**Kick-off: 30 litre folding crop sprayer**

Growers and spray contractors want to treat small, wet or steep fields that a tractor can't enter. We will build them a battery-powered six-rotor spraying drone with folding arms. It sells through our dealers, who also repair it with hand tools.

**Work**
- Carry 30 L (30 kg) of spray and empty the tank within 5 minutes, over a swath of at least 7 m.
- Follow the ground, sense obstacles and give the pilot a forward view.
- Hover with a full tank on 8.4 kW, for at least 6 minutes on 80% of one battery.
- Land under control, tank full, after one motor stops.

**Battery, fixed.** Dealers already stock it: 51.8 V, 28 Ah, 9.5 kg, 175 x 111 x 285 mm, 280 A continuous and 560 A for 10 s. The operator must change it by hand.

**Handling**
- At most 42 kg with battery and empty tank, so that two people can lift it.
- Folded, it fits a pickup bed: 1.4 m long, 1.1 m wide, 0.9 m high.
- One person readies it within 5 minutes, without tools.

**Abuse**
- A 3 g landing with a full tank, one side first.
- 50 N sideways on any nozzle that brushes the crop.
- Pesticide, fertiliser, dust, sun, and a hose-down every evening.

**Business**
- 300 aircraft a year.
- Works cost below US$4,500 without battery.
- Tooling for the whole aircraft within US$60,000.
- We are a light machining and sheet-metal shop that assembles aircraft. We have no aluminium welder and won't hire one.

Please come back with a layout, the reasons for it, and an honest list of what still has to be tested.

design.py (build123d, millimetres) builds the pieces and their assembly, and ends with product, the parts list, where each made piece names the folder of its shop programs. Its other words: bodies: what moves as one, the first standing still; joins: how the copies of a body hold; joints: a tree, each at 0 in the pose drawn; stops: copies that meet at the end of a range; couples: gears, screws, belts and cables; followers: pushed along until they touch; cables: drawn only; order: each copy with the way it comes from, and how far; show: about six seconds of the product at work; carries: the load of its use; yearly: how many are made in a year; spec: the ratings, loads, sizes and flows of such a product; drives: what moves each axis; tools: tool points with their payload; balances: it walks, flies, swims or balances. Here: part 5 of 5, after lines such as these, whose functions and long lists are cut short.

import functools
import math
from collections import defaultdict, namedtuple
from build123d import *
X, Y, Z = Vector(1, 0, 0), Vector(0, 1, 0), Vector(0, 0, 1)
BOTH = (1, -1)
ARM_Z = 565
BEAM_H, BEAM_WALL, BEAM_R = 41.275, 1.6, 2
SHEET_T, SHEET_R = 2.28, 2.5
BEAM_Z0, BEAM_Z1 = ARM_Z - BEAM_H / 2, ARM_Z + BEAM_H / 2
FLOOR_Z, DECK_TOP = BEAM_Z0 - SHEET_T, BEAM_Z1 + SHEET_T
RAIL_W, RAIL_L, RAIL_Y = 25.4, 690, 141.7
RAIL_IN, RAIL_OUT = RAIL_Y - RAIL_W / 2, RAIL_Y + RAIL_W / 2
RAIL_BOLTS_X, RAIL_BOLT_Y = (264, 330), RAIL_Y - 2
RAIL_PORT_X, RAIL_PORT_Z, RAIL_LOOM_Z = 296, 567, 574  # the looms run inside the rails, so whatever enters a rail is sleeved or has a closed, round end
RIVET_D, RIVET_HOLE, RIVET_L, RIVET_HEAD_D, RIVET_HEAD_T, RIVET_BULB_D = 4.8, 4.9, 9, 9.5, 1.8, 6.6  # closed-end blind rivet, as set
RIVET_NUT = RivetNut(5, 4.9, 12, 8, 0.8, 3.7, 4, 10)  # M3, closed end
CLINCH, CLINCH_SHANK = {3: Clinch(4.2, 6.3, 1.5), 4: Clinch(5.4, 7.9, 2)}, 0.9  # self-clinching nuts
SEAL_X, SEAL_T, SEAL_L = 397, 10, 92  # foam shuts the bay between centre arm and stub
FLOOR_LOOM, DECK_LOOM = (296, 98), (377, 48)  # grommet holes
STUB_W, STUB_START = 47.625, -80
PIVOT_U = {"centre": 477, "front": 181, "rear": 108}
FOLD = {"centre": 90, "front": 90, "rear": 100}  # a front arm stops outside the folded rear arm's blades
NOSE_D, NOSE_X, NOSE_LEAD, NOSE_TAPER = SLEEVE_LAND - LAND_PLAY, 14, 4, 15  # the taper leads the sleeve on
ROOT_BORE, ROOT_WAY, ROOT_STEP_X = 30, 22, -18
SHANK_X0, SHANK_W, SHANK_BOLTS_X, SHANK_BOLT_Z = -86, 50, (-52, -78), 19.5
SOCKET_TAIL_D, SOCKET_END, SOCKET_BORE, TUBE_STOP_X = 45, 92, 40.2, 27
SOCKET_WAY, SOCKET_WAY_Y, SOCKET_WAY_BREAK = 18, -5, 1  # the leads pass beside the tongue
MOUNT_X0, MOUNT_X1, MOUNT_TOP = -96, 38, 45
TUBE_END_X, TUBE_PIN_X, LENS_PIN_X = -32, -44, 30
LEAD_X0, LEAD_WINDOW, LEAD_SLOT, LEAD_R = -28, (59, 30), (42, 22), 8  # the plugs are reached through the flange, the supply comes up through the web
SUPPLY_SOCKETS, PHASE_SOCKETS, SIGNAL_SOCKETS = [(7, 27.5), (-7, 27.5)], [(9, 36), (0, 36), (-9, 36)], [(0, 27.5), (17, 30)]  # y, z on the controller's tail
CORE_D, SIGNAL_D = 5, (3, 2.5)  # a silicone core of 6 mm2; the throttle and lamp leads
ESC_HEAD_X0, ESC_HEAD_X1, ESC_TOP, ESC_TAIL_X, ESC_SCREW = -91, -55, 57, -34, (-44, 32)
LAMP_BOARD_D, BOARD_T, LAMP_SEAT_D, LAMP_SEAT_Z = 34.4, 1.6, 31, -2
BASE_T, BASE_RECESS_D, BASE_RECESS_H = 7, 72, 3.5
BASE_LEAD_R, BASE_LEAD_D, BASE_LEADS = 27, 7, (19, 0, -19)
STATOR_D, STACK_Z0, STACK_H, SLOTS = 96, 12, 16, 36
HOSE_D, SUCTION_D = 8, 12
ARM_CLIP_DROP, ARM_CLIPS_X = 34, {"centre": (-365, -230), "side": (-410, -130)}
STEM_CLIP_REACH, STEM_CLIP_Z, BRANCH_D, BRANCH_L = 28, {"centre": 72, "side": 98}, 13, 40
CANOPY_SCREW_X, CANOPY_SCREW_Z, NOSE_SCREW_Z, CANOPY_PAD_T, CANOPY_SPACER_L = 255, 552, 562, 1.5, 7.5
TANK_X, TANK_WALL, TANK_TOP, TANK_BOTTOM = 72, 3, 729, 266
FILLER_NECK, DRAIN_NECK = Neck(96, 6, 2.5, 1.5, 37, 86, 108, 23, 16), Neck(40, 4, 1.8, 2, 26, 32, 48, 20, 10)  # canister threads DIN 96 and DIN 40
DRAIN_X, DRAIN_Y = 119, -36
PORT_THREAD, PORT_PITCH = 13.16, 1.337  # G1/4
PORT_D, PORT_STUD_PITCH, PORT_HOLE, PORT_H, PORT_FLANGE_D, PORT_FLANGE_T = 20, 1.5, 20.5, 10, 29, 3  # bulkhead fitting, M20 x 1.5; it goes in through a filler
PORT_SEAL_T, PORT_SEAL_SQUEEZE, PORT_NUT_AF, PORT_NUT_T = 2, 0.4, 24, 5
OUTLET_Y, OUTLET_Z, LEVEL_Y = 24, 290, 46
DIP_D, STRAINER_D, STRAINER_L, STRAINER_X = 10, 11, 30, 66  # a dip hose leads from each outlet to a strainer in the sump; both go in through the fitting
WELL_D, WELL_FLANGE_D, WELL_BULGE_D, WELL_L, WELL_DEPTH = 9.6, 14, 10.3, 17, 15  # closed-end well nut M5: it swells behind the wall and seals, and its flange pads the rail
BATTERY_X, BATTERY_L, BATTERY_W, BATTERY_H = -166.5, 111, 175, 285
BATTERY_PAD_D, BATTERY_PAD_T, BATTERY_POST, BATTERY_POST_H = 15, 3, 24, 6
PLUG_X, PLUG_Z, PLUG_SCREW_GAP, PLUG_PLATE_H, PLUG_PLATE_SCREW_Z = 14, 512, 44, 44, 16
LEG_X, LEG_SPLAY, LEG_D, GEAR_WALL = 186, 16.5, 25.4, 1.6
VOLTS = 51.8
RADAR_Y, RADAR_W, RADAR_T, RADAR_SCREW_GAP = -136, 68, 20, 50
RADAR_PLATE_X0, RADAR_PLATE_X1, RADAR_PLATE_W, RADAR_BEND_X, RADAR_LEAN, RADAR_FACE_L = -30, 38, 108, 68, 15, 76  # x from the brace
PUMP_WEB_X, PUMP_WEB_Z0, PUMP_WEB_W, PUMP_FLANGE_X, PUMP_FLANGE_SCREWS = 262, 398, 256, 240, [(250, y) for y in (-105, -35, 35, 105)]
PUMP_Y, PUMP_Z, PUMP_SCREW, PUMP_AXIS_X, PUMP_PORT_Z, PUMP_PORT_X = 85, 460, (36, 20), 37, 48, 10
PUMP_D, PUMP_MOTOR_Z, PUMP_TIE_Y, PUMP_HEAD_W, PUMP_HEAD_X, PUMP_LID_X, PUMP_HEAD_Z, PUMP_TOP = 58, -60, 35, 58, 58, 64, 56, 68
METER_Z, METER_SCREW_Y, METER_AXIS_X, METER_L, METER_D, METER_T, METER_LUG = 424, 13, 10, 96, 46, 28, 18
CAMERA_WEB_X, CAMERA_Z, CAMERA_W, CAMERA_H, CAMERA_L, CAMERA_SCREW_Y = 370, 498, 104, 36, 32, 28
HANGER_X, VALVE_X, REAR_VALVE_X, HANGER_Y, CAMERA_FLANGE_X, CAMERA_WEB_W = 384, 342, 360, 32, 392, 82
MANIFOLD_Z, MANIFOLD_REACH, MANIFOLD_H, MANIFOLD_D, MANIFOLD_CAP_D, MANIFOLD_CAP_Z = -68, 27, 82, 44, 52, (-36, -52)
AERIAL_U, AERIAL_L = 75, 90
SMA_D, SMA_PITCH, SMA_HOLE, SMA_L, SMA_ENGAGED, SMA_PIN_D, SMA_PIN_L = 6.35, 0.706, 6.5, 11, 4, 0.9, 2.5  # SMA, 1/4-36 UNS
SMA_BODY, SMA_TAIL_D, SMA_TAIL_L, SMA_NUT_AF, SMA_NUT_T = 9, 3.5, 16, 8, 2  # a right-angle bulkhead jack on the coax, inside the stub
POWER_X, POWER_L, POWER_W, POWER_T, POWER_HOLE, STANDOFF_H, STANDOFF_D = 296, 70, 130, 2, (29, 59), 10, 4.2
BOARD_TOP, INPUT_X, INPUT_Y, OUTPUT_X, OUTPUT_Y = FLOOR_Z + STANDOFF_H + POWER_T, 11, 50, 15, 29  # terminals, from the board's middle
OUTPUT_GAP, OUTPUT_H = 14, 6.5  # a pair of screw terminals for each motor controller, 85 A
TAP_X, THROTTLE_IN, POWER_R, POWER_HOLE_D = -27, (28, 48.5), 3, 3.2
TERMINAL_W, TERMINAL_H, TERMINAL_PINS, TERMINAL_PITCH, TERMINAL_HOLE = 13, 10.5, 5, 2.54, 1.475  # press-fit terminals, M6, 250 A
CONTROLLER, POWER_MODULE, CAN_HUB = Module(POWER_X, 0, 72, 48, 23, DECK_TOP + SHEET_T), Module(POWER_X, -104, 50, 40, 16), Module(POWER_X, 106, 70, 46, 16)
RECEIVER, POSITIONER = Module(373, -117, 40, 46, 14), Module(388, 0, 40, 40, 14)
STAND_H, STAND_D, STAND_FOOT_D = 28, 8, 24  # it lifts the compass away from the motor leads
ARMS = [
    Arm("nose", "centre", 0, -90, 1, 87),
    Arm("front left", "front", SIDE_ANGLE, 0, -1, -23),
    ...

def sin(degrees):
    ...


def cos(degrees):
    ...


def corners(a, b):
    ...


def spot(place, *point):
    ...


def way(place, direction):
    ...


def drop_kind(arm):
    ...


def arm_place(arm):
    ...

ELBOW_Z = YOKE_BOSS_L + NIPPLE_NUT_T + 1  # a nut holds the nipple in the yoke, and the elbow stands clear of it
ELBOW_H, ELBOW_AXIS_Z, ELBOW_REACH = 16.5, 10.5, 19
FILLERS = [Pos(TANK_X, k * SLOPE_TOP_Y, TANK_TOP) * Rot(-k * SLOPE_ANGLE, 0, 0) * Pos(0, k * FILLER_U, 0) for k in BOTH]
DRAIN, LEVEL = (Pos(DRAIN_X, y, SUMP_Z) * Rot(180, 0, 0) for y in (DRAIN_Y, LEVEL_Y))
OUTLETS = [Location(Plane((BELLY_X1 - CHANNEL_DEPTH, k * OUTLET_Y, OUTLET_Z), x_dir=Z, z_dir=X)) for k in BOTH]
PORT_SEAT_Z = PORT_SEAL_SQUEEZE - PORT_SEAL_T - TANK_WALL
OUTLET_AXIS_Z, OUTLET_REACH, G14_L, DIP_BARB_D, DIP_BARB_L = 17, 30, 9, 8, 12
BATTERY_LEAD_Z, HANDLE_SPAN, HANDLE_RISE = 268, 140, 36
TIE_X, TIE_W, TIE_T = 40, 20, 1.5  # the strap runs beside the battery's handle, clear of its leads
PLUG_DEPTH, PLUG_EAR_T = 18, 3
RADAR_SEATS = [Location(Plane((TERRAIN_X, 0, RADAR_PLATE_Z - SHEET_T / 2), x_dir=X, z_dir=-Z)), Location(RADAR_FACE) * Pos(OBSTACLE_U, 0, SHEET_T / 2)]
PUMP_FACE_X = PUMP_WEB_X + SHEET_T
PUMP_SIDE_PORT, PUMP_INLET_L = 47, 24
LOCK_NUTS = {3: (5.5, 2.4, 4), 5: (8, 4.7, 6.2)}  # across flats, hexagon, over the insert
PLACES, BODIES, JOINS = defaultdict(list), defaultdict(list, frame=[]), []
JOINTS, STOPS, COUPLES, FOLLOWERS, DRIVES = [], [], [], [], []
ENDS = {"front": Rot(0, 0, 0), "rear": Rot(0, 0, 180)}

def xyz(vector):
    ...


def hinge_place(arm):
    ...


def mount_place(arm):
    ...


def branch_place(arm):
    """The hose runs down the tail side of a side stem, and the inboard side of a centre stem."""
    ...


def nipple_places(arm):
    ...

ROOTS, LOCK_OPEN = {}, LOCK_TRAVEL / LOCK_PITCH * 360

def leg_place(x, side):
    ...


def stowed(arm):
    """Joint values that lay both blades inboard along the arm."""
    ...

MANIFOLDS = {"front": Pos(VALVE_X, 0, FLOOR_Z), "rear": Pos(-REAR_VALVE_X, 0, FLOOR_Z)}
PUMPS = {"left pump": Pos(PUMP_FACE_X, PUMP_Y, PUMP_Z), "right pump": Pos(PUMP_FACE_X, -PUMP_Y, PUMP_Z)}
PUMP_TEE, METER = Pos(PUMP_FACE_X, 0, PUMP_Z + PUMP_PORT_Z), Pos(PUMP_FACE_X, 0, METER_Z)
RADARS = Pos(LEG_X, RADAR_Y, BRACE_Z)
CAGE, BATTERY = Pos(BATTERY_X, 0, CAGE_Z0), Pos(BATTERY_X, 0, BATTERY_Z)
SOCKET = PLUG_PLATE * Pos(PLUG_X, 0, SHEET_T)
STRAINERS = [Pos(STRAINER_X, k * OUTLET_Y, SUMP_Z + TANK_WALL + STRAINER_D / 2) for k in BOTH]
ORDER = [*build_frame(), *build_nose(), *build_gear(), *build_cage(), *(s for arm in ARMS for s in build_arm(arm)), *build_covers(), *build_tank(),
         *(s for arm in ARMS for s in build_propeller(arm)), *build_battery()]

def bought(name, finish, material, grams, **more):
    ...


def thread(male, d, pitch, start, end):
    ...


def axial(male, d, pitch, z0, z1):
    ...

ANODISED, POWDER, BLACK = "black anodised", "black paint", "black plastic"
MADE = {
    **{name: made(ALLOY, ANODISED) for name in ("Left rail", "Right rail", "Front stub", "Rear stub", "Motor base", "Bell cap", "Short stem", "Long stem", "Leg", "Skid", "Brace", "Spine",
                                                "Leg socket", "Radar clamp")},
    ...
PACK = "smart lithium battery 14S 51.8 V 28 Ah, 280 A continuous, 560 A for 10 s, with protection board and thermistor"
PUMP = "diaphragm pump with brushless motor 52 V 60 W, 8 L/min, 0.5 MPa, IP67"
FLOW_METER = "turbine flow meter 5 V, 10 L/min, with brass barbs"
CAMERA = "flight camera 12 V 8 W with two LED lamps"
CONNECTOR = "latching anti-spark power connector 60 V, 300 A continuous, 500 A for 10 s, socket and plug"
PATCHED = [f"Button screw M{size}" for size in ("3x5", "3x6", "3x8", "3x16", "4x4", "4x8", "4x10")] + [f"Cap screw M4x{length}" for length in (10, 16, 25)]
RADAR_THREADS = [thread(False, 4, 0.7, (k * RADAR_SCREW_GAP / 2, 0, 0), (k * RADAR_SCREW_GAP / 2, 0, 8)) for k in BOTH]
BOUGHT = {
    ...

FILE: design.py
    "Bulkhead fitting": bought(f"tank bulkhead fitting M{PORT_D} x {PORT_STUD_PITCH}, G1/4 inside, brass", "brass", "brass", 34,
                               threads=[axial(True, PORT_D, PORT_STUD_PITCH, PORT_H, -TANK_WALL), axial(False, PORT_THREAD, PORT_PITCH, PORT_H, PORT_SEAT_Z)]),
    "Fitting seal": bought(f"flat seal {PORT_D} x {PORT_FLANGE_D} x {PORT_SEAL_T}, EPDM", "black rubber", "rubber EPDM", 0.8),
    "Fitting nut": bought(f"thin panel nut M{PORT_D}x{PORT_STUD_PITCH}, hexagon {PORT_NUT_AF}, {PORT_NUT_T} thick, brass", "brass", "brass", 7.8,
                          threads=[axial(False, PORT_D, PORT_STUD_PITCH, 0, PORT_NUT_T)]),
    "Battery": bought(PACK, "#f1efe9 plastic", "ABS", 9500),
    "Battery strap": bought(f"nylon webbing strap {TIE_W} wide with cam buckle and two flat hooks", BLACK, "PA6", 60, flexible=True),
    "Battery pad": {"bought": f"FOOT {BATTERY_PAD_D}x{BATTERY_PAD_T}"},
    "Well nut": bought(f"closed-end well nut M5 for a {WELL_D} mm hole, EPDM with a brass nut", "black rubber", "rubber EPDM", 3.5, threads=[axial(False, 5, 0.8, -TANK_WALL, -WELL_DEPTH)]),
    "Bay seal": bought(f"self-adhesive closed-cell EPDM foam strip {SEAL_T} x 50, {SEAL_L} long", "black rubber", "EPDM foam", 5),
    "Power socket": bought(CONNECTOR, BLACK, "PA6", 35),
    "Power plug": bought(CONNECTOR, "#e8a018 plastic", "PA6", 35),
    "Terrain radar": bought("terrain-following radar 12 V 2 W, CAN", BLACK, "ABS", 95, threads=RADAR_THREADS),
    "Obstacle radar": bought("obstacle radar 12 V 2 W, CAN", "#3c3c40 plastic", "ABS", 95, threads=RADAR_THREADS),
    "Pump": bought(PUMP, BLACK, "PA6", 600, threads=[thread(False, 4, 0.7, (0, y, z), (8, y, z)) for y, z in corners(*PUMP_SCREW)]),
    "Pump rotor": bought(PUMP, "steel", "steel", 145),
    "Pump screw": bought(PUMP, "stainless steel", "stainless steel 304", 0.7),
    "Pump tee": bought("push-in tee 8 mm with fixing lug", BLACK, "acetal (POM)", 10),
    "Flow meter": bought(FLOW_METER, BLACK, "acetal (POM)", 35, threads=[thread(False, 3, 0.5, (0, k * METER_SCREW_Y, 0), (7, k * METER_SCREW_Y, 0)) for k in BOTH]),
    "Flow meter barbs": bought(FLOW_METER, "brass", "brass", 45),
    "Hose clip": bought("one-ear hose clamp 8.7 x 5", "stainless steel", "stainless steel 304", 0.7),
    "Blanking plug": bought("push-in blanking plug 8 mm", BLACK, "acetal (POM)", 1.5),
    "Manifold": bought("anti-drip valve with five push-in ports 8 mm", BLACK, "acetal (POM)", 85),
    "Camera": bought(CAMERA, BLACK, "ABS", 110, threads=[thread(False, 4, 0.7, (0, k * CAMERA_SCREW_Y, 0), (8, k * CAMERA_SCREW_Y, 0)) for k in BOTH]),
    "Camera lamp": bought(CAMERA, "clear", "PC", 3),
    "Aerial": bought("whip aerial 2.4 GHz, 50 ohm sleeve dipole, SMA plug", BLACK, "TPE", 9, threads=[axial(False, SMA_D, SMA_PITCH, 0, SMA_ENGAGED)]),
    "Aerial jack": bought("SMA right-angle bulkhead jack, sealed, on a 50 ohm RG178 coaxial pigtail with MMCX plug", "gold", "brass", 7, threads=[axial(True, SMA_D, SMA_PITCH, 0, -SMA_L)]),
    "Aerial nut": bought(f"SMA panel nut 1/4-36, hexagon {SMA_NUT_AF}, {SMA_NUT_T} thick, serrated", "gold", "brass", 0.4, threads=[axial(False, SMA_D, SMA_PITCH, 0, SMA_NUT_T)]),
    "Rivet nut": bought("blind rivet nut M3, flat head, closed end, sheet 0.5-2, steel", "zinc steel", "zinc steel", 1.4, threads=[axial(False, 3, 0.5, -RIVET_NUT.neck_l, -RIVET_NUT.depth)]),
    "Cage rivet": bought(f"blind rivet {RIVET_D} x 9.5, dome, aluminium, grip 3.5 to 5, closed end, ISO 15973", "aluminium", "aluminium", 1.1, set=True),
    "Flight controller": bought("flight controller 5 V 3 W with inertial unit and barometer", "#30343a paint", "aluminium", 90),
    "Power module": bought("power module 52 V in, 12 V 5 A and 5 V 3 A out, fused", "#30343a paint", "aluminium", 45),
    "CAN hub": bought("CAN bus hub 12 V, six ports, with 5 V sensor supply", "#30343a paint", "aluminium", 45),
    "Radio receiver": bought("radio and video receiver 12 V 4 W, 2.4 GHz", BLACK, "ABS", 40),
    "Positioning unit": bought("satellite positioning unit with compass 5 V 1 W, on a stand", BLACK, "ABS", 36),
    "Plate grommet": bought("rubber grommet for a 30 mm hole, 30 x 24, 2 mm panel", "black rubber", "rubber", 3.6, flexible=True),
    "Rail grommet": bought("rubber grommet for a 25 mm hole, 25 x 19, 1.5 mm panel", "black rubber", "rubber", 2.6, flexible=True),
    "Canopy pad": bought(f"self-adhesive rubber washer 3.2 x 9 x {CANOPY_PAD_T}", "black rubber", "rubber EPDM", 0.2),
    "Canopy spacer": bought(f"self-adhesive rubber spacer 3.2 x 9 x {CANOPY_SPACER_L}", "black rubber", "rubber EPDM", 0.5),
    "Standoff": {"bought": f"STANDOFF M3x{STANDOFF_H}"},
    **{f"Clinch nut M{d}": {"bought": f"CLINCH M{d}"} for d in CLINCH},
    **{f"Lock nut M{d}": {"bought": f"ISO10511 M{d}", "finish": "stainless steel"} for d in LOCK_NUTS},
    **{name: {"bought": f"{standard} {name.split()[-1]}{length}" + " with nylon locking patch" * (name in PATCHED), "finish": "stainless steel"}
       for kind, standard, length in (("Button", "ISO7380", ""), ("Cap", "ISO4762", ""), ("Tapping", "TAPPING", "x9.5"))
       for name in PLACES if name.startswith(f"{kind} screw")},
}


def via(point, direction, place=Pos(), body="frame"):
    return [body, xyz(spot(place, *point)), xyz(way(place, Vector(direction).normalized()))]


def lead(d, *through, finish="black rubber"):
    return {"d": d, "finish": finish, "through": list(through)}


def hose(*through, d=HOSE_D):
    return lead(d, *through, finish="#d6d8da plastic")


SLACK_X, SLACK_R, SLACK_PITCH, SLACK_TURNS = 150, 12, 120, 1.5  # an open coil in the tube pays out the 30 mm that a fold takes
MAIN_D, LINK_D, ARM_LEAD_D = 11.5, 8.5, 10.5  # silicone leads: 35 mm2, 16 mm2, and a twisted and sleeved pair of 6 mm2


def slack_coil(joint, body):
    turns = [via((SLACK_X + SLACK_PITCH * angle / 360, SLACK_R * cos(angle), SLACK_R * sin(angle)), (SLACK_PITCH / math.tau, -SLACK_R * sin(angle), SLACK_R * cos(angle)), joint, body)
             for angle in range(0, int(360 * SLACK_TURNS) + 1, 90)]
    before, after = (via((SLACK_X + SLACK_PITCH * laps, 0, 0), X, joint, body) for laps in (-0.4, SLACK_TURNS + 0.4))
    return [before, *turns, after]


def arm_lines(arm):
    """The leads inside an arm and the hoses under it."""
    body, kind, centre = f"{arm.name} arm", drop_kind(arm), arm.kind == "centre"
    end = "front" if cos(arm.azimuth) > 0 else "rear"
    turn, root, joint, mount, branch = ENDS[end], arm_place(arm), hinge_place(arm), mount_place(arm), branch_place(arm)
    k = 0 if centre else math.copysign(1, way(turn, Y).Y * sin(arm.azimuth))
    lug = lambda x, y: via((POWER_X + x, k * OUTPUT_Y + y, BOARD_TOP + OUTPUT_H + CORE_D / 2), X, turn)
    start = lug(POWER_L / 2, 0)
    tails = [lead(CORE_D, lug(OUTPUT_X, pole * OUTPUT_GAP / 2), lug(POWER_L / 2, pole * CORE_D / 2), finish=colour) for pole, colour in zip(BOTH, ("red rubber", "black rubber"))]
    mouth = via((SHANK_X0, 0, 0), X, joint) if centre else via((STUB_START - 5, 0, 0), X, root)
    past_tongue = SOCKET_WAY_Y + (SOCKET_WAY - ARM_LEAD_D) / 2 - 0.25
    at = lambda x, y, z, direction: via((x, y, z), direction, mount, body)
    supply = lead(ARM_LEAD_D, start, mouth, via((ROOT_STEP_X, past_tongue, 0), X, joint), *(via((x, past_tongue, 0), X, joint, body) for x in (NOSE_X, TUBE_STOP_X + 10)),
                  *slack_coil(joint, body), at(TUBE_END_X - 20, 0, 0, X), at(LEAD_X0, 0, 0, X))
    cores = [lead(d, at(LEAD_X0, 0.4 * y, drop, X), at(LEAD_X0 + (z - drop) / 2, 0.8 * y, (z + drop) / 2, Z), at(LEAD_X0, y, z, -X), at(ESC_TAIL_X - 5, y, z, -X))
             for d, drop, (y, z) in (*((CORE_D, -2.5, socket) for socket in SUPPLY_SOCKETS), (SIGNAL_D[0], 2.5, SIGNAL_SOCKETS[0]))]
    phases = [lead(CORE_D, at(ESC_TAIL_X - 5, y, z, X), at(LEAD_X0, y, z, X), at(BASE_LEAD_R * cos(a) - 15, y, MOUNT_TOP - 15, X),
                   *(at(BASE_LEAD_R * cos(a), BASE_LEAD_R * sin(a), MOUNT_TOP + rise, Z) for rise in (0, BASE_T - 2)),
                   at((BASE_LEAD_R + 1) * cos(a), (BASE_LEAD_R + 1) * sin(a), MOUNT_TOP + STACK_Z0 - 3, (0.4, 0, 1))) for (y, z), a in zip(PHASE_SOCKETS, BASE_LEADS)]
    lamp = lead(SIGNAL_D[1], *(at(x, *SIGNAL_SOCKETS[1], X) for x in (ESC_TAIL_X - 5, LEAD_X0)), at(-12, 13, 27, (1, -0.4, -0.2)), at(2, 4, 19, (0.4, -0.2, -1)),
                at(18, 0, 2, X), at(MOUNT_X1 + LAMP_SEAT_Z - BOARD_T, 0, 0, X))
    port = way(turn, X) if centre else Y * math.copysign(1, sin(arm.azimuth))
    if not centre:
        under = [via((PIVOT_U[arm.kind] - 40, way(root, Y).dot(way(joint, Y)) * 14, -66), (1, 0, 0.1), root)]
    elif end == "rear":
        under = [via((PIVOT_U[arm.kind] + 55, 0, -52), (1, 0, 0.4), root, body)]
    else:  # round the side of the camera, and out of its view
        under = [via((393, 24, 472), Y), via((395, 72, 496), (0.2, 0, 1)), via((412, 66, 524), (1, -0.5, 0.4)), via((450, 44, 528), (1, -0.4, 0)),
                 via((PIVOT_U[arm.kind] + 55, 18, -40), (1, -0.4, 0), root, body)]
    feed = hose(via(port * (MANIFOLD_REACH - 12) + Z * MANIFOLD_Z, port, MANIFOLDS[end]), via(port * MANIFOLD_REACH + Z * MANIFOLD_Z, port, MANIFOLDS[end]), *under,
                *(via((x, 0, -ARM_CLIP_DROP), X, mount, body) for x in ARM_CLIPS_X[kind]), via((ARM_CLIPS_X[kind][1] + 35, 0, -43), (1, 0, -0.5), mount, body),
                via((0, 0, BRANCH_L / 4 + 8), -Z, branch, body), via((0, 0, 0), -Z, branch, body))
    forks = []
    for nipple in nipple_places(arm):
        elbow = nipple * Pos(0, 0, ELBOW_Z + ELBOW_AXIS_Z)
        y = math.copysign((BRANCH_D - 1) / 2, way(branch, Y).dot(way(nipple, X)))
        forks.append(hose(via((0, y, -BRANCH_L / 2), -Z, branch, body), via((0, y, -0.75 * BRANCH_L), -Z, branch, body),
                          via((-ELBOW_REACH - 3, 0, 0.5), (1, 0, -0.3), elbow, body), via((-9, 0, 0), X, elbow, body)))
    return [*tails, supply, *cores, *phases, lamp, feed, *forks]


def through_rail(d, side, tier, rear, front):
    """From the rear box to the front box: outside a rail's upright bolts, above its cross bolts and beside its rivets; tier tells two leads apart."""
    outer, z = RAIL_OUT - BEAM_WALL - 4.5, RAIL_PORT_Z + tier * (d / 2 + 0.1)
    half = [((RAIL_PORT_X, RAIL_IN, z), (-0.4, 1)), ((RAIL_BOLTS_X[0], outer, z), (-1, 0)), ((215, outer if tier >= 0 else 2 * RAIL_Y - outer, RAIL_LOOM_Z), (-1, 0))]
    way_in = [via((-x, side * y, z), (-dx, side * dy, 0)) for (x, y, z), (dx, dy) in half]
    way_out = [via((x, side * y, z), (-dx, -side * dy, 0)) for (x, y, z), (dx, dy) in reversed(half)]
    return lead(d, *rear, *way_in, *way_out, *front)


def grommet(loom, z, side, dx, dy, direction):
    return via((loom[0] + dx, side * (loom[1] + dy), z + SHEET_T / 2), direction)


def module_port(m, x, side, leaving):
    return via((m.x + x, m.y + side * m.width / 2, m.z + m.height / 2), Y * (side if leaving else -side))


def module_end(m, y, end, leaving):
    return via((m.x + end * m.length / 2, m.y + y, m.z + m.height / 2), X * (end if leaving else -end))


LUG_Z = BOARD_TOP + TERMINAL_H + 1


def battery_lines():
    lines = []
    for k in BOTH:
        x, colour = BATTERY_X + PLUG_X + 6 * k, "red rubber" if k > 0 else "black rubber"
        lines.append(lead(MAIN_D, via((6 * k, -BATTERY_W / 2 - 6, BATTERY_LEAD_Z), -Y, BATTERY, "battery"), via((x, -RAIL_OUT - 18, ARM_Z + 5), -Z), via((x, -RAIL_OUT - 18, 450), -Z),
                          via((x, -136, 412), Y), via((6 * k, -44, PLUG_DEPTH / 2), Y, SOCKET)))
        x = -FLOOR_LOOM[0] + 5.8 * k
        lines.append(lead(MAIN_D, via((-16, 6 * k, 12), -X, SOCKET), via((x + 36, -106, PLUG_Z + 6 * k - 3), -X), via((x, -FLOOR_LOOM[1], FLOOR_Z), Z),
                          via((-POWER_X + 10 * k, -76, LUG_Z + 6), Y), via((-POWER_X + k * INPUT_X, -INPUT_Y, LUG_Z), (0, 1, -0.2))))
        rear = [via((-POWER_X + k * INPUT_X, y, z), (0, 1, rise)) for y, z, rise in ((-INPUT_Y, LUG_Z + 2, 0.3), (0, 577, 0), (INPUT_Y, 575, -0.1))]
        front = [via((POWER_X - k * INPUT_X, INPUT_Y, LUG_Z), -Y)]
        lines.append(through_rail(LINK_D, 1, k, rear, front) | {"finish": colour})
    return lines

def avionics_lines():
    up, down = Z, -Z
    aux = lambda x, y, direction: via((POWER_X + x, y, BOARD_TOP + 2), direction)
    deck = lambda side, dx, dy, direction: grommet(DECK_LOOM, BEAM_Z1, side, dx, dy, direction)
    floor = lambda side, dx, dy: grommet(FLOOR_LOOM, FLOOR_Z, side, dx, dy, down)
    throttle = lambda side: [via((356, 44 * side, 574), X), deck(side, -3, -6, up), via((358, 26 * side, 603), (-1, -0.6 * side, 0)), module_end(CONTROLLER, 11 * side, 1, False)]
    lines = [
        through_rail(5, -1, 0, [via((*THROTTLE_IN, 2), (0, 1, 0.6), ENDS["rear"] * Pos(POWER_X, 0, BOARD_TOP))], [via((322, -64, 574), (1, 1, 0)), *throttle(-1)]),
        lead(4, aux(*THROTTLE_IN, up), *throttle(1)),
        lead(4, aux(TAP_X, 0, up), via((POWER_X, -14, 578), X), via((360, -34, 573), (1, -0.3, 0)), deck(-1, 3, -6, up), via((362, -68, 607), (-1, -1, 0)), module_end(POWER_MODULE, 11, 1, False)),
        # 5 V to the flight controller; 12 V to hub and receiver
        lead(3, module_port(POWER_MODULE, -11, 1, True), module_port(CONTROLLER, -11, -1, False)),
        lead(4, module_port(POWER_MODULE, 11, 1, True), via((POWER_X + 11, -24, 619), Y), via((POWER_X + 11, 24, 619), Y), module_port(CAN_HUB, 11, -1, False)),
        lead(4, module_end(POWER_MODULE, -11, 1, True), module_end(RECEIVER, 0, -1, False)),
        lead(3, module_port(CAN_HUB, -11, -1, True), module_port(CONTROLLER, -11, 1, False)),
        lead(3, module_port(RECEIVER, -11, 1, True), via((338, -58, 597), (-1, 0.6, 0)), module_port(CONTROLLER, 11, -1, False)),
        lead(3, via((POSITIONER.x - POSITIONER.length / 2, 0, DECK_TOP + STAND_H + 5), -X), module_end(CONTROLLER, 0, 1, False)),
    ]
    for k in BOTH:
        lines += [lead(4, aux(TAP_X, k * OUTPUT_Y, (0, k, 1)), via((276, 70 * k, 562), (0.4, k, -0.1)), floor(k, -4, -3), via((294, 93 * k, PUMP_Z + PUMP_TOP), down)),
                  lead(2, module_port(CONTROLLER, 0, k, True), via((330, 46 * k, 606), X), via((360, 48 * k, 602), X), deck(k, -7, 0, down), via((352, 56 * k, 577), (-1, 0.3 * k, 0)),
                       via((322, 72 * k, 565), (-1, 0.7 * k, -0.4)), floor(k, -6, 3), via((291, 100 * k, PUMP_Z + PUMP_TOP), down))]
    hub = lambda k: [module_end(CAN_HUB, 11 * k, 1, True), via((364 + 5 * k, 78, 603), (0.4, -1, 0))]
    leg = leg_place(LEG_X, -1)
    across = lambda dz: [via((364, 16, 573 + dz), (-0.5, -1, 0)), via((338, -40, 568 + dz), (-0.4, -1, 0)), via((318, -72, 560 + dz), (-0.7, -1, -0.3))]
    lines += [
        lead(3, *hub(0), deck(1, 2, 0, down), *across(0), floor(-1, 4, 3), via((300, -114, 533.5), -Y), via((285, -140, 510), (-0.5, 0, -1)),
             via((-20, 0, -120), -Z, leg), via((-18, 0, -290), -Z, leg), via((0, RADAR_W / 2 + 14, 6), (0, -1, 0.5), RADARS * RADAR_SEATS[1]), via((0, RADAR_W / 2 - 2, 10), -Y, RADARS * RADAR_SEATS[1])),
        lead(3, via((-RADAR_W / 2 + 2, 0, 10), -X, RADARS * RADAR_SEATS[1]), via((RADAR_BEND_X + 8, 0, -14), (-0.6, 0, -1), RADARS),
             via((RADAR_W / 2 - 2, 0, 10), -X, RADARS * RADAR_SEATS[0])),
        lead(3, *hub(1), deck(1, 6, 0, down), *across(4), floor(-1, -2, 5), via((292, -116, 533.5), -Y), via((262, -134, 500), (-1, 0, -1)),
             via((228, -70, 380), (-0.3, 0.6, -1)), via((202, -58, 262), (-0.4, 0.3, -1)), via((168, 10, 220), (-0.6, 1, -0.2)),
             via((DRAIN_X + 12, LEVEL_Y, 211), -X), via((0, 0, PORT_H + 14), -Z, LEVEL)),
        lead(3, *hub(-1), deck(1, -3, 4, down), via((354, 60, 574), (-1, 0.3, 0)), via((326, 72, 568), (-1, 0.8, -0.4)), floor(1, 3, -4), via((299, 80, 533.5), -Y),
             via((298, 46, 533.5), -Y), via((294, 34, 520), down), via((286, 38, 442), down), via((METER_AXIS_X + 8, METER_D / 2 + 2, 0), -Y, METER)),
        lead(3, module_port(RECEIVER, 0, 1, True), via((374, -68, 601), Y), deck(-1, -3, 4, down), via((354, -60, 574), (-1, -0.3, 0)), via((328, -74, 570), (-1, -1, -0.4)),
             floor(-1, 3, -4), via((312, -98, 533.5), X), via((352, -72, 515), (0.6, 1, -0.6)), via((CAMERA_WEB_X + SHEET_T, -46, CAMERA_Z), X)),
    ]
    feeds = [module_end(RECEIVER, 11, 1, True), via((408, -80, 598), Y), via((408, 20, 600), Y)], [module_port(RECEIVER, 11, 1, True), via((383, -66, 601), Y)]
    for arm, side, feed in zip((ARMS[1], ARMS[5]), BOTH, feeds):
        root = arm_place(arm)
        lines.append(lead(2, *feed, deck(side, 4, 6, down), via((STUB_START, -8 * side, 11), X, root), via((AERIAL_U - 55, -10 * side, -4), (1, 0, -0.3), root),
                          via((AERIAL_U - SMA_TAIL_L, 0, BEAM_WALL + (SMA_BODY - BEAM_H) / 2), X, root)))
    return lines


def spray_lines():
    front, rear = MANIFOLDS["front"], MANIFOLDS["rear"]
    port_z, meter_x = FLOOR_Z + MANIFOLD_Z, PUMP_FACE_X + METER_AXIS_X
    lines = [
        hose(via((PUMP_PORT_X, 0, -8), -Z, PUMP_TEE), via((METER_AXIS_X, 0, 32), -Z, METER)),
        hose(via((METER_AXIS_X, 0, -32), -Z, METER), via((METER_AXIS_X, 0, -METER_L / 2), -Z, METER), via(((meter_x + VALVE_X) / 2, 0, 342), X), via((VALVE_X, 0, 378), Z),
             via((0, 0, 10 - MANIFOLD_H), Z, front)),
        hose(via((12 - MANIFOLD_REACH, 0, MANIFOLD_Z), -X, front), via((-MANIFOLD_REACH, 0, MANIFOLD_Z), -X, front), via((PUMP_WEB_X, 22, port_z), (-1, 0.3, 0)), via((218, 85, 466), (-0.4, 1, 0)),
             via((165, 136, 470), -X), via((40, 136, 528), -X), via((-100, 126, 528), (-1, -0.2, 0)), via((-220, 108, 512), (-1, -0.2, -0.2)), via((-285, 45, port_z + 8), (-0.6, -1, -0.2)),
             via((MANIFOLD_REACH, 0, MANIFOLD_Z), -X, rear), via((MANIFOLD_REACH - 12, 0, MANIFOLD_Z), -X, rear)),
    ]
    for k, port, strainer, pump in zip(BOTH, OUTLETS, STRAINERS, PUMPS.values()):
        lines.append(hose(*(via((STRAINER_L + DIP_BARB_L * x, 0, 0), X, strainer) for x in (0.5, 1)), *(via((0, 0, PORT_H - G14_L - DIP_BARB_L * x), Z, port) for x in (1, 0.5)), d=DIP_D))
        lines.append(hose(via((14, 0, PORT_H + OUTLET_AXIS_Z), X, port), via((OUTLET_REACH + 5, 0, PORT_H + OUTLET_AXIS_Z), X, port), via((200, k * 78, 462), (0.1, k * 0.3, 1)),
                          via((-PUMP_INLET_L, 0, PUMP_PORT_Z), X, pump), via((14 - PUMP_INLET_L, 0, PUMP_PORT_Z), X, pump), d=SUCTION_D))
        lines.append(hose(via((PUMP_PORT_X, -k * PUMP_SIDE_PORT, PUMP_PORT_Z), -Y * k, pump), via((PUMP_PORT_X, k * 8, 0), -Y * k, PUMP_TEE)))
    return lines


# The current goes through the latching anti-spark plug and 35 mm2 leads to the rear power board's terminals.
# At the board it ends in booted lugs on 85 A screw terminals, M5 for plus and M4 for minus, so that they can't be swapped.
# A controller drives its motor by three plugged leads of 6 mm2 (47 A at rated torque, 94 A peak), and its lamp (15 mA).
# The front board feeds both pumps (2 A each) and the power module, each by a 5 A ceramic fuse in clips, which breaks 10 kA at 125 V DC.
# By a lead each, the module gives 5 V to the flight controller and 12 V to the hub and the receiver.
# The hub feeds both radars (12 V, CAN), and the flow meter and level switch (5 V from its own regulator); the receiver feeds the camera (12 V) and takes each aerial by a coaxial pigtail and an SMA jack.
# Power and lamp boards are conformally coated but for terminals and fuse clips, the signal plugs are sealed and latched, and the grommets are filled with silicone round the leads
# The flight controller sets the pumps by a lead each, and the motors by a loom to each board; the rear one runs in the right rail.
# There is no stop button: the handset disarms the motors, and the battery's plug isolates them.
# Liquid: the tank's sump, two strainers on dip hoses, two pumps, tee, flow meter, front manifold, and from it three arms and the rear manifold with three more; 12 nozzles give 7 L/min at 3 bar.
CABLES = [*battery_lines(), *(line for arm in ARMS for line in arm_lines(arm)), *avionics_lines(), *spray_lines()]

SPIN = {**{f"{arm.name} rotor": 1080 for arm in ARMS}, **{name: 1080 for name in PUMPS}}
STOW = {name: value + SPIN.get(name, 0) for arm in ARMS for name, value in stowed(arm).items()}

product = {
    "name": "30 litre six-rotor crop sprayer with folding arms",
    "yearly": 300,
    "pieces": {**{name: {"folder": name.lower().replace(" ", "_"), **entry} for name, entry in MADE.items()}, **BOUGHT},
    "bodies": dict(BODIES),
    "joins": JOINS,
    "joints": JOINTS,
    "stops": STOPS,
    "couples": COUPLES,
    "followers": FOLLOWERS,
    "drives": DRIVES,
    "tools": [{"on": "Tank-1", "at": [TANK_X, 0, ARM_Z], "payload_kg": 30}],
    "balances": True,
    "cables": CABLES,
    "order": ORDER,
    "show": [
        {"light": True, "seconds": 0.5},
        {"move": SPIN, "seconds": 3, "steady": True},
        {"move": STOW, "seconds": 1},
        {"move": {f"{arm.name} lock.turn": LOCK_OPEN for arm in ARMS}, "seconds": 0.8},
        {"move": {f"{arm.name} fold": FOLD[arm.kind] for arm in ARMS if arm.kind != "front"}, "seconds": 1},
        {"move": {f"{arm.name} fold": FOLD[arm.kind] for arm in ARMS if arm.kind == "front"}, "seconds": 1},
    ],
    "carries": [{"on": ["Tank-1"], "newtons": 300}],
    "spec": {
        "grams": 37000,  # 27.5 kg net and the 9.5 kg battery
        "volts": VOLTS,
        "watts": 8400,
        "loads": [
            *({"on": f"Hub clamp-{k}", "newtons": 215, "way": [0, 0, 1]} for k in (1, 2, 3)),  # 22 kgf of peak thrust, on each kind of arm
            {"in": "Tank-1", "bar": 0.05},  # vented: it bears only the head of its liquid
        ],
        "flows": [{"of": "water", "bar": 0.05, "bore": 20, "in": xyz(spot(FILLERS[0], 0, 0, FILLER_NECK.height / 2)), "out": xyz(spot(DRAIN, 0, 0, DRAIN_NECK.height / 2))}],
    },
}
